**Kick-off: clamp-on caster foot for oil-filled radiators**

Owners of oil-filled electric radiators lose or break the wheeled feet, or buy a heater without them. We want a replacement foot with swivel casters. It is sold in pairs, one for each end of the heater. We plan 200,000 feet a year.

**The heater**
- It weighs 10 to 20 kg. Its centre of mass is up to 180 mm above the underside of the hub, the round joint between the fins.
- The foot holds on to the hub, which is 56 to 64 mm in diameter. The last two fins leave a 10 mm gap around it.
- No fin hangs below the hub. Beyond 70 mm either side of its centre, the fins stay at least 20 mm higher than its underside.
- A later kit should fit hubs down to 45 mm with only one piece changed.

**Targets for one foot**
- Fitted and removed by hand. Assume a strong hand applies up to 2 N m.
- Carries 360 N at its middle without lasting bend, for a heater bumped over a sill.
- Hub underside no more than 65 mm above the floor. Once fitted, nothing but the wheels comes within 5 mm of the floor.
- Reaches no more than 150 mm from the heater's centre line, however the casters stand.
- The heater does not tip sideways on a 15 degree slope.
- Casters turn all the way round.
- Parked and released with a shoe, at 40 N or less. Pressing with 100 N does no harm. A parked heater stays put on a 3 degree floor.
- Mass up to 350 g.
- Works at 70 °C, indoors, sometimes in damp rooms.

**Our shop**
We press sheet metal and mould plastics. We have no welding or riveting line, and assembly is bench work with small hand presses.

The designer's answer:

**1. Loads to design for**

- Two feet share a 20 kg heater, so each caster normally carries 49 N. The sill case gives 360 / 2 = 180 N a caster.
- A hand putting 2 N m on an M6 nut pulls 2 / (0.2 × 0.006) = 1,670 N. This clamp force turns out to load the frame more than the heater does.

**2. Holding a hub that varies by 8 mm**

A latch with a strap is quick. But from a 56 to a 64 mm hub, the length over the top and down both sides grows by (π/2 + 1) × 8 = 21 mm, so the latch would need a separate adjuster. A U-bolt with two wing nuts adjusts and clamps with the same threads, and its wire passes easily through the 10 mm fin gap.

The bolt is 5.3 mm wire with rolled M6 ends. Its legs are 70 mm apart, which leaves 64.7 mm inside, or 64 mm between the threads. They pass through two lengthwise slots in the frame, and the nuts pull up from below. The slots accept legs from 49 to 72 mm apart, so a 45 mm hub needs only another bolt.

**3. A frame to take the clamp's pull**

The nuts pull up 35 mm either side of the hub: 1,670 × 35 = 58 N m at mid-length. With the casters turned outward, the 360 N load adds 180 × 101.5 = 18 N m.

- A flat bar 27 mm wide would need to be 7 mm thick to stay below 355 MPa. It would weigh 310 g. The bolt and its nuts weigh another 50 g, which uses up the 350 g before any caster is added.
- A pressed channel in 1.5 mm sheet, stepped 7.5 mm, has a section modulus of about 246 mm³. The combined stress is 76,000 / 246 = about 310 MPa.

I choose the channel, in S355. A soft drawing steel yielding near 200 MPa would bend under the clamp alone (58,000 / 246 = 236 MPa). The plate is 210 × 58 mm. Its rim is wide along the middle, where the bending is greatest, and tapers toward the ends.

**4. Track against reach**

At 57 mm hub height the centre of mass is at most 237 mm up. A 15 degree slope then needs a half track of 237 × tan 15° = 63.5 mm. The casters trail by 14 mm and may all point inward, so the stems must be at least 77.5 mm out. The released pedal sweeps 47 mm around its stem, so the 150 mm reach allows at most 103 mm. I set the stems at 87.5 mm.

**5. Low casters with a long swivel bearing**

A single 38 mm wheel under its stem, within the 65 mm height, leaves 65 − 38 − 2 (gap) − 5 (collar) − 1.5 (plate) = 18.5 mm for the bearing. Twin wheels let the stem come down between them, so the boss is 28 mm long at a height of only 57 mm. It has to resist 180 × 14 = 2.5 N m, and a longer boss lowers the side forces.

The trail also makes room: hub radius 5 plus boss radius 5.9 is 10.9 mm, so at 14 mm the boss passes the axle hub.

- **Stem:** a steel pin, 7 mm widening to 7.5 mm, under a 14 mm collar that takes the thrust. A square neck in a square hole stops it turning, so an M8 wing nut tightens without a spanner.
- **Body:** one PA6 moulding with hood, web, axle hub and boss. Two lips snap into the stem's groove.
- **Wheels:** PA6, running on a 6 mm steel axle. Bearing pressure is 90 / (6 × 4.65) = 3.2 MPa. A bead in each bore snaps into a groove in the axle, so the outer face stays closed.

**6. A brake that holds without squeezing**

A friction pad must match the tyre's grip on the floor. At a friction of 0.3 that is 15 N at the tread, needing about 49 N of pad force for as long as the heater is parked. Warm plastic would creep under it.

Instead, a rocking acetal lever pushes two pointed stubs between ribs inside the wheels. One caster per foot has it. The lever swings 24 degrees, and a sprung leaf with a tooth snaps past a catch to keep it at either end. A stop in the body ends the travel. Behind the pedal, a prop stands 0.5 mm off the axle hub, so a heavy foot presses on the hub and not only on the hood.

**7. Making**

At 200,000 feet a year, dies and moulds pay. Wire work, cold forming and coating need outside suppliers.

- **Plate:** blanked, drawn, trimmed, pierced, deburred and powder coated. This asks for one thickness, sloping walls, 3 mm inside radii, and holes with room for the coat.
- **U-bolt:** wire cut, thread-rolled, bent and zinc plated. The threads stop 15 mm short of the bend.
- **Stems and axles:** cold-formed from C10C wire, with rolled grooves, then zinc plated.
- **Bodies, wheels, lever:** injection moulded, with drafted walls. The wheel's bead is only 0.25 mm high so that it strips off its core pin.
- **Bought:** two M8 and two M6 wing nuts, and one 3 × 10 mm grooved pin for the lever.

**8. Assembly**

1. Bring the lever up into the braked body from below and press in its pin.
2. Press an axle into each body, to a depth stop.
3. Snap on the wheels.
4. Grease the stems and snap them into the bodies.
5. Pass the stems up through the plate and tighten the M8 wing nuts.
6. Drop the U-bolt through its slots and start the M6 wing nuts.

There is no welding or riveting.

**9. Check against the brief**

- **Hubs 56 to 64 mm:** met at 56 mm, not shown at 64 mm: the threaded ends are 64 mm apart inside, which leaves nothing for tolerances, and the wire above them leaves 64.7 mm. The legs must stand wider, for which the slots have 2 mm.
- **Hubs down to 45 mm, one piece changed:** met; the legs need to be at least 51 mm apart, and the slots allow 49.
- **Fitting by hand:** to be tested. No tools are needed, but the clamp nuts sit up inside the channel, and only about 4 mm of their wings stands below the rim for the fingers. The caster nuts stand 14 mm above the plate and start 73.8 mm from the centre, where the fins leave 20 mm.
- **360 N at the middle:** met by calculation for the plate's overall bending (310 of 355 MPa), the stems (2,520 / 26.5 = 95 MPa at the thread root, plus 34 from the nut), axles (90 × 4.5 / 21.2 = 19 MPa; soft C10C yields near 200) and wheel bearings. Not met at the slot edges, which probably yield under full clamp force. Round washers would not cure this. The crown is flat for only 19 mm inside, so an 18 mm washer presses about 4.5 mm from each wall. That puts 1,670 / 2 × 4.5 = 3,760 N mm into some 17 mm of the sheet, or about 590 MPa. An oblong steel spreader 24 mm long would share the pull along some 33 mm, at about 300 MPa, but it could also enter the channel crosswise and jam. Before release, its shape and thickness have to be worked out, and how it stays in line while the nut turns. The model below does not have this spreader yet. The plate's crown under full clamp force and the moulded bodies, warm, are to be tested.
- **Height:** met, 57 mm.
- **Floor clearance:** met. The bolt's tips are lowest, at about 6 mm with the bend drawn fully down on a 56 mm hub.
- **Reach:** met, about 135 mm.
- **15 degree slope:** met; 73.5 / 237 gives 17 degrees.
- **Full swivel:** shown only for upright legs. The released pedal passes the bolt's legs by about 2.5 mm, or 1.5 mm with the bolt pushed to one end of its slots. A bend drawn down on a 56 mm hub can tilt the tips outward; how far has to be worked out, and the stems moved out if they touch.
- **Pedal force:** estimated at 16 to 29 N; to be tested.
- **100 N on the pedal:** to be tested.
- **Parked on 3 degrees:** not shown. The wheels lock, but only after up to 7 mm of rolling, the swivel stays free, and grip on polished floors is to be tested.
- **Mass:** met, about 300 g.
- **70 °C and damp:** steel parts are coated; the plastics are to be tested.

**Weak spots**

- Off the heater, the loose bolt drops until its tips reach the floor.
- A locked wheel can still roll about 7 mm before a rib meets the stub. Occasionally point meets point, and the heater must be nudged. This stays open until the buyer says whether it counts as parked; if not, the ribs and stubs must change.
- The brake does not lock the swivel. Whether a parked heater can swing round on it needs a sum; if it can, the brake must lock the swivel too.
- A 200 N stamp on the pedal would probably overload the prop. The buyer is yet to be asked if it must survive that, which would take a thicker prop.
- Heaters with a centre of mass above 274 mm from the floor would not pass 15 degrees.

design.py (build123d, millimetres) builds the pieces and their assembly, and ends with product, the parts list, where each made piece names the folder of its shop programs. Its other words: bodies: what moves as one, the first standing still; joins: how the copies of a body hold; joints: a tree, each at 0 in the pose drawn; after: joints that move first; holds_by: the pair that keeps a setting, or hand, or load; lifted: off the floor for this move; stops: copies that meet at the end of a range; followers: pushed along until they touch; rolls: how it runs on the floor; order: each copy with the way it comes from, and how far; show: about six seconds of the product at work; comes_out: pulls right out; along: threaded on before the wire is fixed; part_of: the larger machine; limbs: a latch, tab or flap that bends as part of its piece; carries: the load of its use; yearly: how many are made in a year; spec: the ratings, loads, sizes and flows of such a product.

FILE: design.py
from math import acos, atan2, cos, degrees, hypot, radians, sin, sqrt, tan

from build123d import *


# Plate
plate_length, plate_width, plate_top = 210, 58, 57
sheet = 1.5
stem_x = 87.5
waist_length, corner_r = 110, 15  # the parallel part of the rim
step, crown_width, wall_slope, form_r = 7.5, 27, 10, 2 * sheet
slot_inner, slot_outer, slot_width = 43, 78, 6.6  # over the slots' ends
stem_hole, stem_hole_r = 8.6, 1  # square, for the stem's neck
end_r = plate_length / 2 - stem_x
plate_under = plate_top - sheet

# U-bolt: 75 x 110, M6 x 1 rolled on its rod; for radiator hubs of 56 to 64 (the slots take narrower bolts for smaller hubs)
rod_d, leg_pitch, bolt_length = 5.3, 70, 110
bolt_thread, bolt_pitch, bolt_chamfer = 6, 1, 0.5
thread_length = 57
bend_z = bolt_length - (leg_pitch + rod_d) / 2
nut_z = 12  # off the radiator the bolt drops to the floor; the hub lifts it 8 to 16 clear

# Wing nuts, before their corners are rounded: thread, boss across, boss high, spread, height, wing thickness
stem_nut = (8, 13, 5.6, 27.4, 14, 4.5)
clamp_nut = (bolt_thread, 11.5, 5.6, 25.6, 11.6, 3.5)

# Running fits
play, wheel_play, end_float = 0.25, 0.2, 0.3

# Wheel
wheel_r, tread, dome, tread_r = 19, 9, 1, 1.4
gate_d, dimple_d, dimple_depth = 1.2, 3, 0.3  # the gate's pip in the middle of the face
wheel_y, wheel_hub_r, crown, crown_z, inner_edge_r = 7, 4.5, 0.15, 3.5, 0.6
bead_h, bead_land = 0.25, 0.3  # a ring in the bore, which snaps into the axle's groove
rib_count, rib_t, rib_sunk = 8, 1.2, 4.5
rib_point_r, rib_point_length, rib_lock_t, rib_tip_r = 11.5, 1.9, 1.8, 0.25

axle_d, axle_length, axle_grip, axle_chamfer = 6, 29, 0.1, 0.5
axle_groove_at, axle_groove_w, axle_groove_d = 12, 1.5, 5.4

# Stem: M8 x 1.25, on a square neck that keeps it from turning in the plate
stem_thread, stem_pitch, stud_length, stem_chamfer = 8, 1.25, 8.4, 0.7
neck_af, neck_r, neck_h, collar_d, collar_h = 8.2, 1.5, 1, 14, 5
pin_d, pin_head, pin_groove_w, pin_groove_d = 7, 4, 2.2, 5.6
blank_d, thread_start = stem_thread - 0.65 * stem_pitch, neck_h + stem_pitch

# Caster bodies
draft, least_draft, wall = 1, 0.55, 2
hood_r, hood_width, skirt = 23, 29, 5
trail = 14
hub_r, hub_width, web_t, rib_width, post_x, strut_angle = 5, 12, 1.6, 11, -1.2, 150
boss_d, boss_foot, boss_tongue_w, boss_tongue_length, lip_h, slit = 11.8, 3.5, 4.2, 8.3, 0.5, 1.1
boss_top = plate_under - collar_h - wheel_r
pin_groove_at = boss_top - boss_foot - 0.7
pin_length = pin_groove_at + pin_head
pin_root_d = pin_d + 2 * (pin_groove_at - 1) * tan(radians(least_draft))

# Brake, drawn with the pedal down and the wheels locked
lever_width, window_x, window_width = 5, 11, 5.5
pedal_width, pedal_t, pedal_end_r, pedal_rib_r, pedal_ribs = 11, 2.5, 1.8, 0.5, 5
pedal_line = [(24.4, 6.4), (26.3, 1.6), (26.8, -3.6)]
back_r, back_angles = 23.4, (22, 42)
toe = [(25.5, 4.5), (27, 6.2), (26.2, 9)]  # the block over the pedal
pivot_r, pivot_angle, swing = 18, 30, 24
pivot_d, pivot_ridge_d, pivot_seat_d, barrel_r, cheek_width, lug_r, lug_root_r = 3, 3.08, 2.95, 3.4, 10, 4.2, 1.6
arm_length, lock_r, stub_r, stub_point, stub_span, gusset_t = 13, 13.8, 1.9, 3.1, 20, 3.4
prop_line, prop_root_r, prop_gap = [(17, -2.8), (4, 0.6), (3.5, -3), (14, -5.8)], 2.5, 0.5
leaf_width, leaf_tip_t, leaf_root_r, leaf_knee, shoulder_x = 12, 1.5, 0.9, (-10.5, -5.6), -9
catch_reach, catch_r, catch_h = 7.8, 0.6, 7.4
tooth_h, tooth_flank, tooth_flank_length = 1, 32, 2.4

headings = {1: -5, -1: 173}
stem_nut_turns, clamp_nut_turns = {1: -4, -1: 4}, {1: -22, -1: -58}


def polar(r, angle, about=(0, 0)):
    return (about[0] + r * cos(radians(angle)), about[1] + r * sin(radians(angle)))


pivot = polar(pivot_r, pivot_angle)
arm_angle = pivot_angle + 180 - degrees(acos((pivot_r**2 + arm_length**2 - lock_r**2) / (2 * pivot_r * arm_length)))
on_arm = Location(pivot, arm_angle + 180)  # the locked lever: origin on its pivot, the stub at -x, y up
stub_locked = polar(arm_length, arm_angle, pivot)
tooth_angle = 270 - swing / 2  # the leaf's tooth crosses the catch under the pivot at half travel
stem_axis = Axis((-trail, 0, 0), (0, 1, 0))


def hat(drop):
    """The solid under the plate's upper face (drop 0) or under its lower face (drop = sheet)."""
    top, rim = plate_top - drop, plate_top - step - drop
    top_r = crown_width / 2 - drop * tan(radians(45 - wall_slope / 2))
    with BuildPart() as form:
        with BuildSketch(Plane.XY.offset(rim)):
            Rectangle(plate_length + 40, plate_width + 40)
        extrude(amount=-10)
        with BuildSketch(Plane.XY.offset(rim)):
            SlotCenterToCenter(2 * stem_x, 2 * (top_r + step * tan(radians(wall_slope))))
        extrude(amount=step, taper=wall_slope)
        fillet(form.edges().group_by(Axis.Z)[-1], form_r + sheet - drop)
        fillet(form.faces().filter_by(Plane.XY).sort_by(SortBy.AREA)[-2].inner_wires()[0].edges(), form_r + drop)
    return form.part


def plate_outline():
    reach = (stem_x - waist_length / 2, plate_width / 2)
    tangent = polar(end_r, 180 - degrees(atan2(reach[1], reach[0]) + acos(end_r / hypot(*reach))), (stem_x, 0))
    with BuildSketch() as outline:
        with BuildLine():
            Polyline((-tangent[0], tangent[1]), (-waist_length / 2, reach[1]), (waist_length / 2, reach[1]), tangent)
            ThreePointArc(tangent, (plate_length / 2, 0), (tangent[0], -tangent[1]))
            Polyline((tangent[0], -tangent[1]), (waist_length / 2, -reach[1]), (-waist_length / 2, -reach[1]), (-tangent[0], -tangent[1]))
            ThreePointArc((-tangent[0], -tangent[1]), (-plate_length / 2, 0), (-tangent[0], tangent[1]))
        make_face()
        fillet(outline.vertices().filter_by(lambda v: abs(v.X) < tangent[0] - 1), corner_r)
    return outline.sketch


def make_plate():
    upper, lower, outline = hat(0), hat(sheet), plate_outline()
    with BuildPart() as plate:
        add(upper)
        add(lower, mode=Mode.SUBTRACT)
        with BuildSketch(Plane.XY.offset(plate_top)):
            add(outline)
            with GridLocations(2 * stem_x, 0, 2, 1):
                RectangleRounded(stem_hole, stem_hole, stem_hole_r, mode=Mode.SUBTRACT)
            with GridLocations((slot_inner + slot_outer) / 2, 0, 2, 1):
                SlotOverall((slot_outer - slot_inner) / 2, slot_width, mode=Mode.SUBTRACT)
        extrude(amount=-step - 2 * sheet, mode=Mode.INTERSECT)
    return plate.part


def make_u_bolt():
    x = leg_pitch / 2
    with BuildPart() as bolt:
        with BuildLine(Plane.XZ):
            Line((-x, thread_length), (-x, bend_z))
            CenterArc((0, bend_z), x, 180, -180)
            Line((x, bend_z), (x, thread_length))
        with BuildSketch(Plane.XY.offset(thread_length)):
            with Locations((-x, 0)):
                Circle(rod_d / 2)
        sweep()
        with BuildSketch():
            with GridLocations(leg_pitch, 0, 2, 1):
                Circle(bolt_thread / 2)
        extrude(amount=thread_length)
        chamfer(bolt.edges().group_by(Axis.Z)[0], bolt_chamfer)
    return bolt.part


def make_wing_nut(thread, boss, boss_h, spread, height, wing_t):
    """Cold-forged, with square wings; it bears on z = 0."""
    with BuildPart() as nut:
        with BuildSketch(Plane.XZ) as wings:
            Polygon((0, 0.4), (0.42 * boss, 0.4), (spread / 2, 0.74 * height), (0.35 * spread, height), (thread / 2 + 0.4, boss_h - 0.6), (0, boss_h - 0.6), align=None)
            fillet(wings.vertices().sort_by(Axis.X)[-2:], 1)
            mirror(about=Plane.YZ)
        extrude(amount=wing_t / 2, both=True)
        fillet(nut.edges().filter_by(Axis.Y, reverse=True), wing_t / 5)
        with BuildSketch(Plane.XZ) as section:
            Polygon((0, 0), (boss / 2, 0), (boss / 2 - 0.6, boss_h), (0, boss_h), align=None)
            fillet(section.vertices().group_by(Axis.X)[1], boss / 9)
        revolve(axis=Axis.Z)
        Cylinder(thread / 2, 2 * height, mode=Mode.SUBTRACT)
        Cone(thread / 2 + 0.5, thread / 2, 0.5, align=(Align.CENTER, Align.CENTER, Align.MIN), mode=Mode.SUBTRACT)
    return nut.part


def groove(z, d, width):
    """Cuts a groove from the section of a pin, down to the diameter d."""
    with Locations((d / 2, z)):
        Rectangle(d, width, align=(Align.MIN, Align.CENTER), mode=Mode.SUBTRACT)


def make_stem():  # the collar's upper face is z = 0
    tip, groove_z = -collar_h - pin_length, -collar_h - pin_groove_at
    with BuildPart() as stem:
        with BuildSketch(Plane.XZ) as section:
            Polygon((0, tip), (pin_d / 2, tip), (pin_d / 2, groove_z + pin_groove_w / 2), (pin_root_d / 2, -collar_h), (collar_d / 2, -collar_h), (collar_d / 2, 0),
                    (blank_d / 2, 0), (blank_d / 2, thread_start), (stem_thread / 2, thread_start), (stem_thread / 2, stud_length), (0, stud_length), align=None)
            chamfer(section.vertices().filter_by(lambda v: v.X > 0 and not tip + 1 < v.Y < stud_length - 1), stem_chamfer)
            groove(groove_z, pin_groove_d, pin_groove_w)
        revolve(axis=Axis.Z)
        with BuildSketch():
            RectangleRounded(neck_af, neck_af, neck_r)
        extrude(amount=neck_h)
    return stem.part


def make_axle():  # pressed in to the fixture's depth stop
    with BuildPart() as axle:
        with BuildSketch(Plane.XZ) as section:
            Rectangle(axle_d / 2, axle_length, align=(Align.MIN, Align.CENTER))
            chamfer(section.vertices().group_by(Axis.X)[-1], axle_chamfer)
            for z in (-axle_groove_at, axle_groove_at):
                groove(z, axle_groove_d, axle_groove_w)
        revolve(axis=Axis.Z)
    return axle.part


def make_wheel():
    """The rim's inner face is z = 0."""
    lean, bore_r, bore_end = tan(radians(draft)), (axle_d + wheel_play) / 2, axle_length / 2 - wheel_y + 0.6
    rim_r, inside, mouth, face_z = wheel_r - wall, tread - wall, wheel_y - hub_width / 2 - end_float, tread + dome
    with BuildPart() as wheel:
        with BuildSketch(Plane.XZ) as section:
            with BuildLine():  # the tread is crowned, and runs clear of its edges
                running = ThreePointArc((wheel_r - crown, 0), (wheel_r, crown_z), (wheel_r - crown * (tread / crown_z - 1)**2, tread))
                TangentArc((0, face_z), running @ 1, tangent=(1, 0))
                Polyline((0, face_z), (0, 0), running @ 0)
            make_face()
            fillet(section.vertices().sort_by_distance(running @ 1)[0], tread_r)
            fillet(section.vertices().sort_by_distance(running @ 0)[0], inner_edge_r)
            Polygon((gate_d / 2, face_z), (gate_d / 2 + 0.1, face_z - dimple_depth), (dimple_d / 2 - dimple_depth, face_z - dimple_depth), (dimple_d / 2, face_z),
                    align=None, mode=Mode.SUBTRACT)
        revolve(axis=Axis.Z)
        with BuildSketch(Plane.XZ) as hollow:
            Polygon((wheel_hub_r, 0), (rim_r, 0), (rim_r - inside * lean, inside + 0.2), (wheel_hub_r + inside * lean, inside + dome), align=None)
            fillet(hollow.vertices().sort_by(Axis.Y)[-2:], 0.8)
        revolve(axis=Axis.Z, mode=Mode.SUBTRACT)
        with BuildPart(mode=Mode.PRIVATE) as rib:  # low where the brake's stub runs free; tall where it locks, and pointed to lead it in
            root = Plane.XY.offset(inside + dome + 0.1)
            with BuildSketch(root):
                with Locations((wheel_hub_r - 0.5, 0)):
                    Rectangle(rim_r - wheel_hub_r, rib_t, align=(Align.MIN, Align.CENTER))
            extrude(amount=rib_sunk - root.origin.Z, taper=least_draft)
            with BuildSketch(root) as tall:
                edge = [(rib_point_r + rib_point_length, rib_lock_t / 2), (rim_r + 0.5, rib_lock_t / 2)]
                Polygon((rib_point_r, 0), *[(x, -y) for x, y in edge], *edge[::-1], align=None)
                fillet(tall.vertices().sort_by(Axis.X)[0], rib_tip_r)
            extrude(amount=0.2 - root.origin.Z, taper=least_draft)
        with PolarLocations(0, rib_count):
            add(rib.part)
        Cylinder(wheel_hub_r, mouth, align=(Align.CENTER, Align.CENTER, Align.MAX))
        with BuildSketch(Plane.XZ):  # a closed, blind bore with a lead-in; its bead lies beyond the bearing
            bead_z = axle_groove_at - wheel_y
            Polygon((0, -mouth), (bore_r + 0.3, -mouth), (bore_r, 0.3 - mouth), (bore_r, bead_z - 2 * bead_h), (bore_r - bead_h, bead_z), (bore_r - bead_h, bead_z + bead_land),
                    (bore_r, bead_z + bead_land + bead_h), (bore_r, bore_end), (0, bore_end), align=None)
        revolve(axis=Axis.Z, mode=Mode.SUBTRACT)
    return wheel.part


def bar(a, b, width, mode=Mode.ADD):
    """A round-ended bar between two points of the open sketch."""
    SlotCenterPoint(((a[0] + b[0]) / 2, (a[1] + b[1]) / 2), b, width, mode=mode)


def stem_bore():  # the pin's head snaps under a lip on each of the boss's two tongues
    r, lip_r, foot = (pin_d + play) / 2, (pin_d + play) / 2 - lip_h, boss_foot - boss_top
    with BuildPart() as bore:
        with BuildSketch(Plane.XY.shift_origin((-trail, boss_top, 0))):
            Polygon((0, 0), (0, foot - 1), (lip_r - 0.02, foot - 1), (lip_r, foot + 0.6), (r, foot + 0.6 + 1.7 * lip_h), ((pin_root_d + play) / 2, 0), align=None)
        revolve(axis=stem_axis)
        with BuildSketch(Plane((-trail, boss_foot - 1, 0), x_dir=(1, 0, 0), z_dir=(0, 1, 0))):
            Circle(r)
            Rectangle(boss_tongue_w + slit, boss_d, mode=Mode.SUBTRACT)
        extrude(amount=3.2)
    return bore.part


def window():
    """The lever's way through the hood and between the cheeks; it is open at the skirt."""
    with BuildPart() as gap:
        for y, widen in ((-skirt - 2, -0.3), (boss_top, 0.5)):
            with BuildSketch(Plane((window_x + hood_r / 2, y, 0), x_dir=(1, 0, 0), z_dir=(0, 1, 0))):
                Rectangle(hood_r + widen, window_width + widen)
        loft()
    return gap.part


def make_body(braked):
    """Origin on the axle, x toward the trailing side, y up; one half is drawn from the parting and mirrored."""
    inner_r, floor_y = hood_r - wall, 0.5 - skirt
    bore, gap = stem_bore(), window()
    with BuildPart() as body:
        with BuildSketch():
            Circle(hood_r)
            Circle(inner_r, mode=Mode.SUBTRACT)
            split(bisect_by=Plane.ZX.offset(-skirt))
        extrude(amount=hood_width / 2, taper=draft)
        fillet(body.edges().group_by(Axis.Z)[-1], 0.5)
        with BuildSketch():  # frame between the wheels
            Circle(inner_r + 1)
            split(bisect_by=Plane.ZX.offset(floor_y))
            if braked:
                split(bisect_by=Plane.YZ.offset(post_x + web_t / 2), keep=Keep.BOTTOM)
        extrude(amount=rib_width / 2, taper=draft)
        with BuildSketch(Plane.XY.offset(rib_width / 2)) as pockets:  # they leave a web, a floor rib, a post and a strut to the boss
            Circle(inner_r - 0.1)
            split(bisect_by=Plane.ZX.offset(floor_y + web_t))
            Circle(hub_r + 0.2, mode=Mode.SUBTRACT)
            for a, b in (((post_x, 0), (post_x, hood_r)), ((-hub_r / 2, 1), polar(hood_r, strut_angle))):
                bar(a, b, web_t - 0.2, Mode.SUBTRACT)
            if braked:
                split(bisect_by=Plane.YZ.offset(post_x), keep=Keep.BOTTOM)
            fillet(pockets.vertices().filter_by(lambda v: abs(v.Y) > 0.01), 0.8)
        extrude(amount=(web_t - rib_width) / 2, taper=draft, mode=Mode.SUBTRACT)
        fillet(body.faces().filter_by(Plane.XY).group_by(Axis.Z)[1].edges(), 0.5)
        with BuildSketch():  # hub
            Circle(hub_r)
        extrude(amount=hub_width / 2, taper=draft)
        with BuildSketch():  # room for the pin's head
            with Locations((-trail, boss_foot)):
                RectangleRounded(pin_d + 1, 2 * pin_head, 1)
        extrude(amount=web_t, mode=Mode.SUBTRACT)
        if braked:
            with BuildSketch() as cheek:  # its straight edge stops the locked arm
                with Locations(on_arm):
                    Polygon((-hood_r, stub_point), (-lug_r, stub_point), (-lug_r, -lug_r), (hood_r, -lug_r), (hood_r, hood_r), (-hood_r, hood_r), align=None)
                fillet(cheek.vertices().sort_by_distance((*pivot, 0))[1], lug_r - 0.2)
                with Locations((post_x + web_t / 2, hub_r)):
                    Rectangle(web_t, hood_r, align=(Align.MAX, Align.MIN))
                Circle(inner_r + 1, mode=Mode.INTERSECT)
                split(bisect_by=Plane.YZ.offset(post_x))
                fillet(cheek.vertices().sort_by_distance((*stub_locked, 0))[0], 3)
                fillet(cheek.vertices().sort_by_distance((on_arm * Pos(-lug_r, stub_point)).position)[0], lug_root_r)
            extrude(amount=cheek_width / 2, taper=draft)
            with BuildSketch(Plane(on_arm)) as catch:  # the detent's catch, a 60 degree point under the pivot
                apex = (0, -catch_reach - catch_r)
                Polygon(apex, polar(catch_h, 60, apex), polar(catch_h, 120, apex), align=None)
                fillet(catch.vertices().sort_by(Axis.Y)[0], catch_r)
            extrude(amount=cheek_width / 2)
            with BuildSketch(Plane.XY.offset(cheek_width / 2)):  # coring over the stop
                with Locations(on_arm * Pos(0, stub_point + web_t)):
                    Rectangle(4 * hood_r, hood_r, align=(Align.CENTER, Align.MIN))
                Circle(inner_r + 0.05, mode=Mode.INTERSECT)
                split(bisect_by=Plane.YZ.offset(window_x - wall), keep=Keep.BOTTOM)
                split(bisect_by=Plane.YZ.offset(post_x + web_t / 2 + 0.1))
            extrude(amount=(web_t - cheek_width) / 2, taper=draft, mode=Mode.SUBTRACT)
        with BuildSketch():  # seats of axle and pivot pin
            Circle((axle_d - axle_grip) / 2)
            if braked:
                with Locations(pivot):
                    Circle((pivot_d + play) / 2)
        extrude(amount=hub_width / 2, mode=Mode.SUBTRACT)
        chamfer(body.edges().filter_by(lambda e: abs(e.center().Z - hub_width / 2) < 0.01).sort_by(SortBy.LENGTH)[0], axle_chamfer)
        mirror(about=Plane.XY)
        with BuildSketch(Plane.XY.shift_origin((-trail, boss_foot, 0))) as boss:
            Polygon((0, -0.3), (boss_d / 2, 0.1), (boss_d / 2, boss_top - boss_foot), (0, boss_top - boss_foot), align=None)
            fillet(boss.vertices().group_by(Axis.X)[-1].sort_by(Axis.Y)[0], 0.8)
        revolve(axis=stem_axis)
        add(bore, mode=Mode.SUBTRACT)
        with BuildSketch():  # slits beside the boss's tongues
            for x in (-trail - (boss_tongue_w + slit) / 2, -trail + (boss_tongue_w + slit) / 2):
                bar((x, boss_foot - 1), (x, boss_foot + boss_tongue_length - slit / 2), slit)
        extrude(amount=boss_d / 2, both=True, mode=Mode.SUBTRACT)
        if braked:
            add(gap, mode=Mode.SUBTRACT)
    return body.part


def make_braked_body():
    return make_body(True)


def make_plain_body():  # without a brake
    return make_body(False)


def make_brake_lever():
    """Origin on the pivot, the stub at -x; one half is drawn from the parting and mirrored."""
    stub, on_body = (-arm_length, 0), Plane(on_arm.inverse())
    with BuildSketch() as nose:  # the locking stub, pointed to slip past the wheels' ribs
        with Locations(stub):
            Circle(stub_r)
        flank = degrees(acos(stub_r / stub_point))
        Polygon(stub, polar(stub_r, 85 - flank, stub), polar(stub_point, 85, stub), polar(stub_r, 85 + flank, stub), align=None)
        fillet(nose.vertices().sort_by(Axis.Y)[-1], 0.3)
    with BuildSketch() as leaf:  # the detent's spring; the flanks of its tooth lead over the catch both ways
        crest, root, heel_x = polar(catch_reach - tooth_h, tooth_angle), (-arm_length - 1.4, 0.4), -arm_length - stub_r - 0.1
        foot, tip = (polar(tooth_flank_length, tooth_angle + way * (90 - tooth_flank), crest) for way in (-1, 1))
        Polygon((heel_x, 1), (heel_x, -3.2), leaf_knee, polar(leaf_tip_t, tooth_angle - 15, foot), polar(leaf_tip_t - 0.3, tooth_angle, tip), tip, crest, foot, root,
                (shoulder_x, -1.2), (shoulder_x, 0.6), (1 - arm_length, stub_point), (-arm_length - 0.3, stub_point), align=None)
        for corner, r in ((root, leaf_root_r), (foot, 1.2), (crest, 0.3)):
            fillet(leaf.vertices().sort_by_distance((*corner, 0))[0], r)
        with Locations(polar(pivot_r, pivot_angle - arm_angle - swing)):  # released, its back lies on the hub
            Circle(hub_r, mode=Mode.SUBTRACT)
    with BuildPart() as lever:
        with BuildSketch(on_body) as head:
            with BuildLine():  # the back, which lies nearly flush in the window, and the toe
                back = CenterArc((0, 0), back_r, back_angles[0], back_angles[1] - back_angles[0])
                Polyline(back @ 1, polar(pivot_r + 1, back_angles[1] - 3), polar(barrel_r - 0.4, -100, pivot), *toe, back @ 0)
            make_face()
            fillet(head.vertices().sort_by_distance(back @ 1)[0], 1.2)
            fillet([head.vertices().sort_by_distance(p)[0] for p in (back @ 0, *toe[1:])], 0.6)
        with BuildSketch():  # barrel and arm
            Circle(barrel_r)
            Polygon((0, stub_point), (-arm_length, stub_point), (-arm_length, -0.3), (-1, 0.2 - barrel_r), align=None)
        extrude(amount=lever_width / 2)
        extrude(leaf.sketch, amount=leaf_width / 2, taper=least_draft)
        extrude(nose.sketch, amount=stub_span / 2, taper=least_draft)
        with BuildSketch(on_body) as gusset:  # behind the pedal; it runs on under the leaf, and props the trodden pedal on the body's hub
            Polygon(polar(barrel_r - 0.1, -100, pivot), *prop_line, *pedal_line[::-1], align=None)
            fillet(gusset.vertices().sort_by_distance((*prop_line[0], 0))[0], prop_root_r)
            Circle(hub_r + prop_gap, mode=Mode.SUBTRACT)
        extrude(amount=gusset_t / 2)
        with BuildSketch(on_body):  # pedal, with its rounded end and its ribs
            with BuildLine():
                pedal = ThreePointArc(*pedal_line)
            SlotArc(pedal, pedal_t)
        extrude(amount=pedal_width / 2, taper=draft)
        ribs = [pedal @ u + (pedal % u).rotate(Axis.Z, 90) * (pedal_t / 2 - 0.1) for u in (0.25 + 0.14 * k for k in range(pedal_ribs))]
        for places, r in (([pedal_line[-1]], pedal_end_r), (ribs, pedal_rib_r)):
            with BuildSketch(on_body):
                with Locations(*places):
                    Circle(r)
            extrude(amount=pedal_width / 2, taper=draft)
        with BuildSketch(Plane.XY.offset(wall / 2)):  # coring of the head
            SlotArc(CenterArc((0, 0), barrel_r, 0, 80, mode=Mode.PRIVATE), 1.6)
        extrude(amount=lever_width, mode=Mode.SUBTRACT)
        Cylinder(pivot_seat_d / 2, cheek_width, mode=Mode.SUBTRACT)
        mirror(about=Plane.XY)
    return lever.part


def make_pivot_pin():  # its centre ridges bite in the lever, and its ends turn in the cheeks and lie flush with them
    with BuildPart() as pin:
        Cylinder(pivot_d / 2, cheek_width)
        chamfer(pin.edges().filter_by(GeomType.CIRCLE), 0.3)
        Cylinder(pivot_ridge_d / 2, cheek_width / 3)
    return pin.part


def caster(side):
    return Pos(side * stem_x, 0, wheel_r) * Rot(0, 0, headings[side]) * Pos(trail, 0, 0) * Rot(90, 0, 0)


def wheel_place(side, hand):
    """A gap between two ribs faces the locked stub."""
    gap = degrees(atan2(stub_locked[1], stub_locked[0])) + 180 / rib_count
    return caster(side) * Rot(0, 0, gap) * Rot(90 + 90 * hand, 0, 0) * Pos(0, 0, wheel_y)

if __name__ == "__main__":
    stem, axle, wheel = make_stem(), make_axle(), make_wheel()
    upper_nut, lower_nut = make_wing_nut(*stem_nut), make_wing_nut(*clamp_nut)
    sides = (1, -1)
    assembly = Compound(children=[
        Location((0, 0, 0)) * make_plate(),  # Plate-1
        Location((0, 0, 0)) * make_u_bolt(),  # U-bolt-1
        *[Pos(s * leg_pitch / 2, 0, nut_z) * Rot(0, 0, clamp_nut_turns[s]) * Rot(180, 0, 0) * lower_nut for s in sides],  # Clamp wing nut
        *[Pos(s * stem_x, 0, plate_top) * Rot(0, 0, stem_nut_turns[s]) * upper_nut for s in sides],  # Caster wing nut
        *[Pos(s * stem_x, 0, plate_under) * stem for s in sides],  # Stem
        caster(1) * make_braked_body(),  # Braked body-1
        caster(-1) * make_plain_body(),  # Plain body-1
        caster(1) * on_arm * make_brake_lever(),  # Brake lever-1
        caster(1) * Pos(*pivot) * make_pivot_pin(),  # Pivot pin-1
        *[caster(s) * axle for s in sides],  # Axle
        *[wheel_place(s, hand) * wheel for s in sides for hand in sides],  # Wheel
    ])


def at(side, x, y):
    return list((caster(side) * Pos(x, y)).position)


def way(side, x, y, z):
    return list(Vector(x, y, z).rotate(Axis.Z, headings[side]))


def male(d, pitch, x, z0, z1):
    return {"male": True, "d": d, "pitch": pitch, "from": [x, 0, z0], "to": [x, 0, z1]}


def wing_nut(name, sizes, pitch, grams):
    thread = {"male": False, "d": sizes[0], "pitch": pitch, "from": [0, 0, pitch], "to": [0, 0, sizes[2]]}
    return {"bought": name, "finish": "zinc steel", "material": "cold-heading steel C10C", "grams": grams, "threads": [thread]}


def caster_steps(side, n, body):
    lever = [{"put": ["Brake lever-1"], "path": [[0, 0, -2.5], way(1, 3.9, 0, -4.7), way(1, 1.3, 0, -4.8), [0, 0, -15]]},
             {"put": ["Pivot pin-1"], "from": way(1, 0, 1, 0), "travel": 22}] if side == 1 else []
    return {"group": f"caster {n}", "steps": [
        {"put": [body]}, *lever,
        {"put": [f"Axle-{n}"], "from": way(side, 0, 1, 0), "travel": 30},
        {"put": [f"Wheel-{2 * n - 1}"], "from": way(side, 0, 1, 0), "travel": 15},
        {"put": [f"Wheel-{2 * n}"], "from": way(side, 0, -1, 0), "travel": 15},
        {"put": [f"Stem-{n}"], "from": [0, 0, 1], "travel": 25}]}


nut_run = plate_under - nut_z
bolt_drop = bend_z + sqrt((leg_pitch - rod_d)**2 - slot_inner**2) / 2 - plate_top  # until the bend lies on the slots' inner ends
leaf_root = (on_arm * Pos(2 - arm_length, -3)).position
casters = ((1, 1, "braked"), (-1, 2, "plain"))

product = {
    "name": "Radiator caster foot",
    "yearly": 200000,
    "part_of": "oil-filled radiator",
    "pieces": {
        "Plate": {"folder": "plate", "material": "structural steel S355", "finish": "white paint"},  # gloss powder coat
        "U-bolt": {"folder": "u_bolt", "material": "cold-heading steel C10C", "finish": "zinc steel",
                   "threads": [male(bolt_thread, bolt_pitch, s * leg_pitch / 2, 0, thread_length) for s in (1, -1)]},
        "Stem": {"folder": "stem", "material": "cold-heading steel C10C", "finish": "zinc steel",
                 "threads": [male(stem_thread, stem_pitch, 0, thread_start, stud_length)]},
        "Axle": {"folder": "axle", "material": "cold-heading steel C10C", "finish": "zinc steel"},
        "Braked body": {"folder": "braked_body", "material": "PA6", "finish": "black plastic"},
        "Plain body": {"folder": "plain_body", "material": "PA6", "finish": "black plastic"},
        "Wheel": {"folder": "wheel", "material": "PA6", "finish": "black plastic"},
        "Brake lever": {"folder": "brake_lever", "material": "acetal (POM)", "finish": "black plastic"},
        "Pivot pin": {"bought": "grooved pin DIN 1475 3 x 10, centre grooves, zinc plated", "finish": "zinc steel", "material": "free-cutting steel 11SMnPb30", "grams": 0.6},
        "Caster wing nut": wing_nut("wing nut M8, cold-forged, square wings, zinc plated", stem_nut, stem_pitch, 6.5),
        "Clamp wing nut": wing_nut("wing nut M6, cold-forged, square wings, zinc plated", clamp_nut, bolt_pitch, 4.5),
    },
    "bodies": {
        "frame": ["Plate-1", "Stem-1", "Stem-2", "Caster wing nut-1", "Caster wing nut-2"],
        "bolt": ["U-bolt-1"], "nut 1": ["Clamp wing nut-1"], "nut 2": ["Clamp wing nut-2"],
        "braked caster": ["Braked body-1", "Axle-1"], "plain caster": ["Plain body-1", "Axle-2"],
        "lever": ["Brake lever-1", "Pivot pin-1"],
        **{f"wheel {n}": [f"Wheel-{n}"] for n in (1, 2, 3, 4)},
    },
    "joins": [["Axle-1", "Braked body-1", "press"], ["Axle-2", "Plain body-1", "press"],
              ["Stem-1", "Braked body-1", "snap"], ["Stem-2", "Plain body-1", "snap"], ["Pivot pin-1", "Brake lever-1", "press"],
              *[[f"Wheel-{n}", f"Axle-{(n + 1) // 2}", "snap"] for n in (1, 2, 3, 4)]],
    "joints": [
        # Loose in its slots until the nuts draw it onto the radiator's hub, which is not drawn
        {"name": "bolt", "type": "slide", "on": "frame", "moves": "bolt", "at": [0, 0, plate_top], "axis": [0, 0, 1], "range": [-bolt_drop, nut_run],
         "holds_by": "load", "lifted": True},
        *[{"name": f"tighten {n}", "type": "screw", "on": "bolt", "moves": f"nut {n}", "at": [s * leg_pitch / 2, 0, nut_z], "axis": [0, 0, 1],
           "pitch": bolt_pitch, "range": [-360 * nut_z / bolt_pitch, 360 * nut_run / bolt_pitch], "comes_out": True, "lifted": True} for s, n, _ in casters],
        *[{"name": f"swivel {n}", "type": "hinge", "on": "frame", "moves": f"{kind} caster", "at": [s * stem_x, 0, plate_under - collar_h], "axis": [0, 0, 1]} for s, n, kind in casters],
        {"name": "brake", "type": "hinge", "on": "braked caster", "moves": "lever", "at": at(1, *pivot), "axis": way(1, 0, -1, 0), "range": [0, swing],
         "holds_by": ["detent", "Braked body-1"]},
        *[{"name": f"roll {k}", "type": "hinge", "on": f"{kind} caster", "moves": f"wheel {k}", "at": at(s, 0, 0), "axis": way(s, 0, s, 0),
           **({"after": {"brake": swing}} if kind == "braked" else {})} for s, n, kind in casters for k in (2 * n - 1, 2 * n)],
    ],
    "stops": [{"joint": "brake", "at": end, "between": ["Brake lever-1", "Braked body-1"]} for end in (0, swing)]
    + [{"joint": "bolt", "at": nut_run, "between": ["Clamp wing nut-1", "Plate-1"]}, {"joint": "bolt", "at": -bolt_drop, "between": ["U-bolt-1", "Plate-1"]}]
    + [{"joint": f"tighten {n}", "at": 360 * nut_run / bolt_pitch, "between": [f"Clamp wing nut-{n}", "Plate-1"]} for n in (1, 2)],
    "limbs": [{"name": "detent", "of": "Brake lever-1", "box": [[leaf_knee[0], -10.5, -leaf_width], [0.4, -lug_r, leaf_width]],
               "at": at(1, leaf_root.X, leaf_root.Y), "axis": way(1, 0, 1, 0), "range": [0, 7]}],
    "followers": [{"joint": "detent", "between": ["detent", "Braked body-1"], "toward": -1}],
    "order": [
        {"put": ["Plate-1"]},
        caster_steps(1, 1, "Braked body-1"), {"put": ["@caster 1"], "from": [0, 0, -1], "travel": 25},
        caster_steps(-1, 2, "Plain body-1"), {"put": ["@caster 2"], "from": [0, 0, -1], "travel": 25},
        {"put": ["Caster wing nut-1", "Caster wing nut-2"], "from": [0, 0, 1], "travel": 15},
        {"put": ["U-bolt-1"], "from": [0, 0, 1], "travel": 75},
        {"put": ["Clamp wing nut-1", "Clamp wing nut-2"], "from": [0, 0, -1], "travel": 20},
    ],
    # The casters roll whichever way they are swivelled
    "rolls": {"along": [1, 0, 0], "wheels": [[f"roll {n}", f"Wheel-{n}"] for n in (1, 2, 3, 4)]},
    "carries": [{"on": ["Plate-1"], "newtons": 360}],
    "spec": {"size": [None, plate_width, bolt_length], "grams": 300,
             "loads": [{"joint": "brake", "newtons": 100}, {"joint": "tighten 1", "newton_metres": 2}]},
    "show": [
        {"move": {"bolt": 12}, "seconds": 0.6},
        {"move": {f"tighten {n}": 360 * (nut_run - 12) / bolt_pitch for n in (1, 2)}, "seconds": 1.6},
        {"move": {"brake": swing}, "seconds": 0.5},
        {"move": {"swivel 1": -headings[1], "swivel 2": -headings[-1]}, "seconds": 0.8},
        {"move": {"roll": -120}, "seconds": 1.3},
        {"move": {"swivel 1": 180 - headings[1], "swivel 2": 180 - headings[-1]}, "seconds": 0.9},
        {"move": {"brake": 0}, "seconds": 0.5},
    ],
}
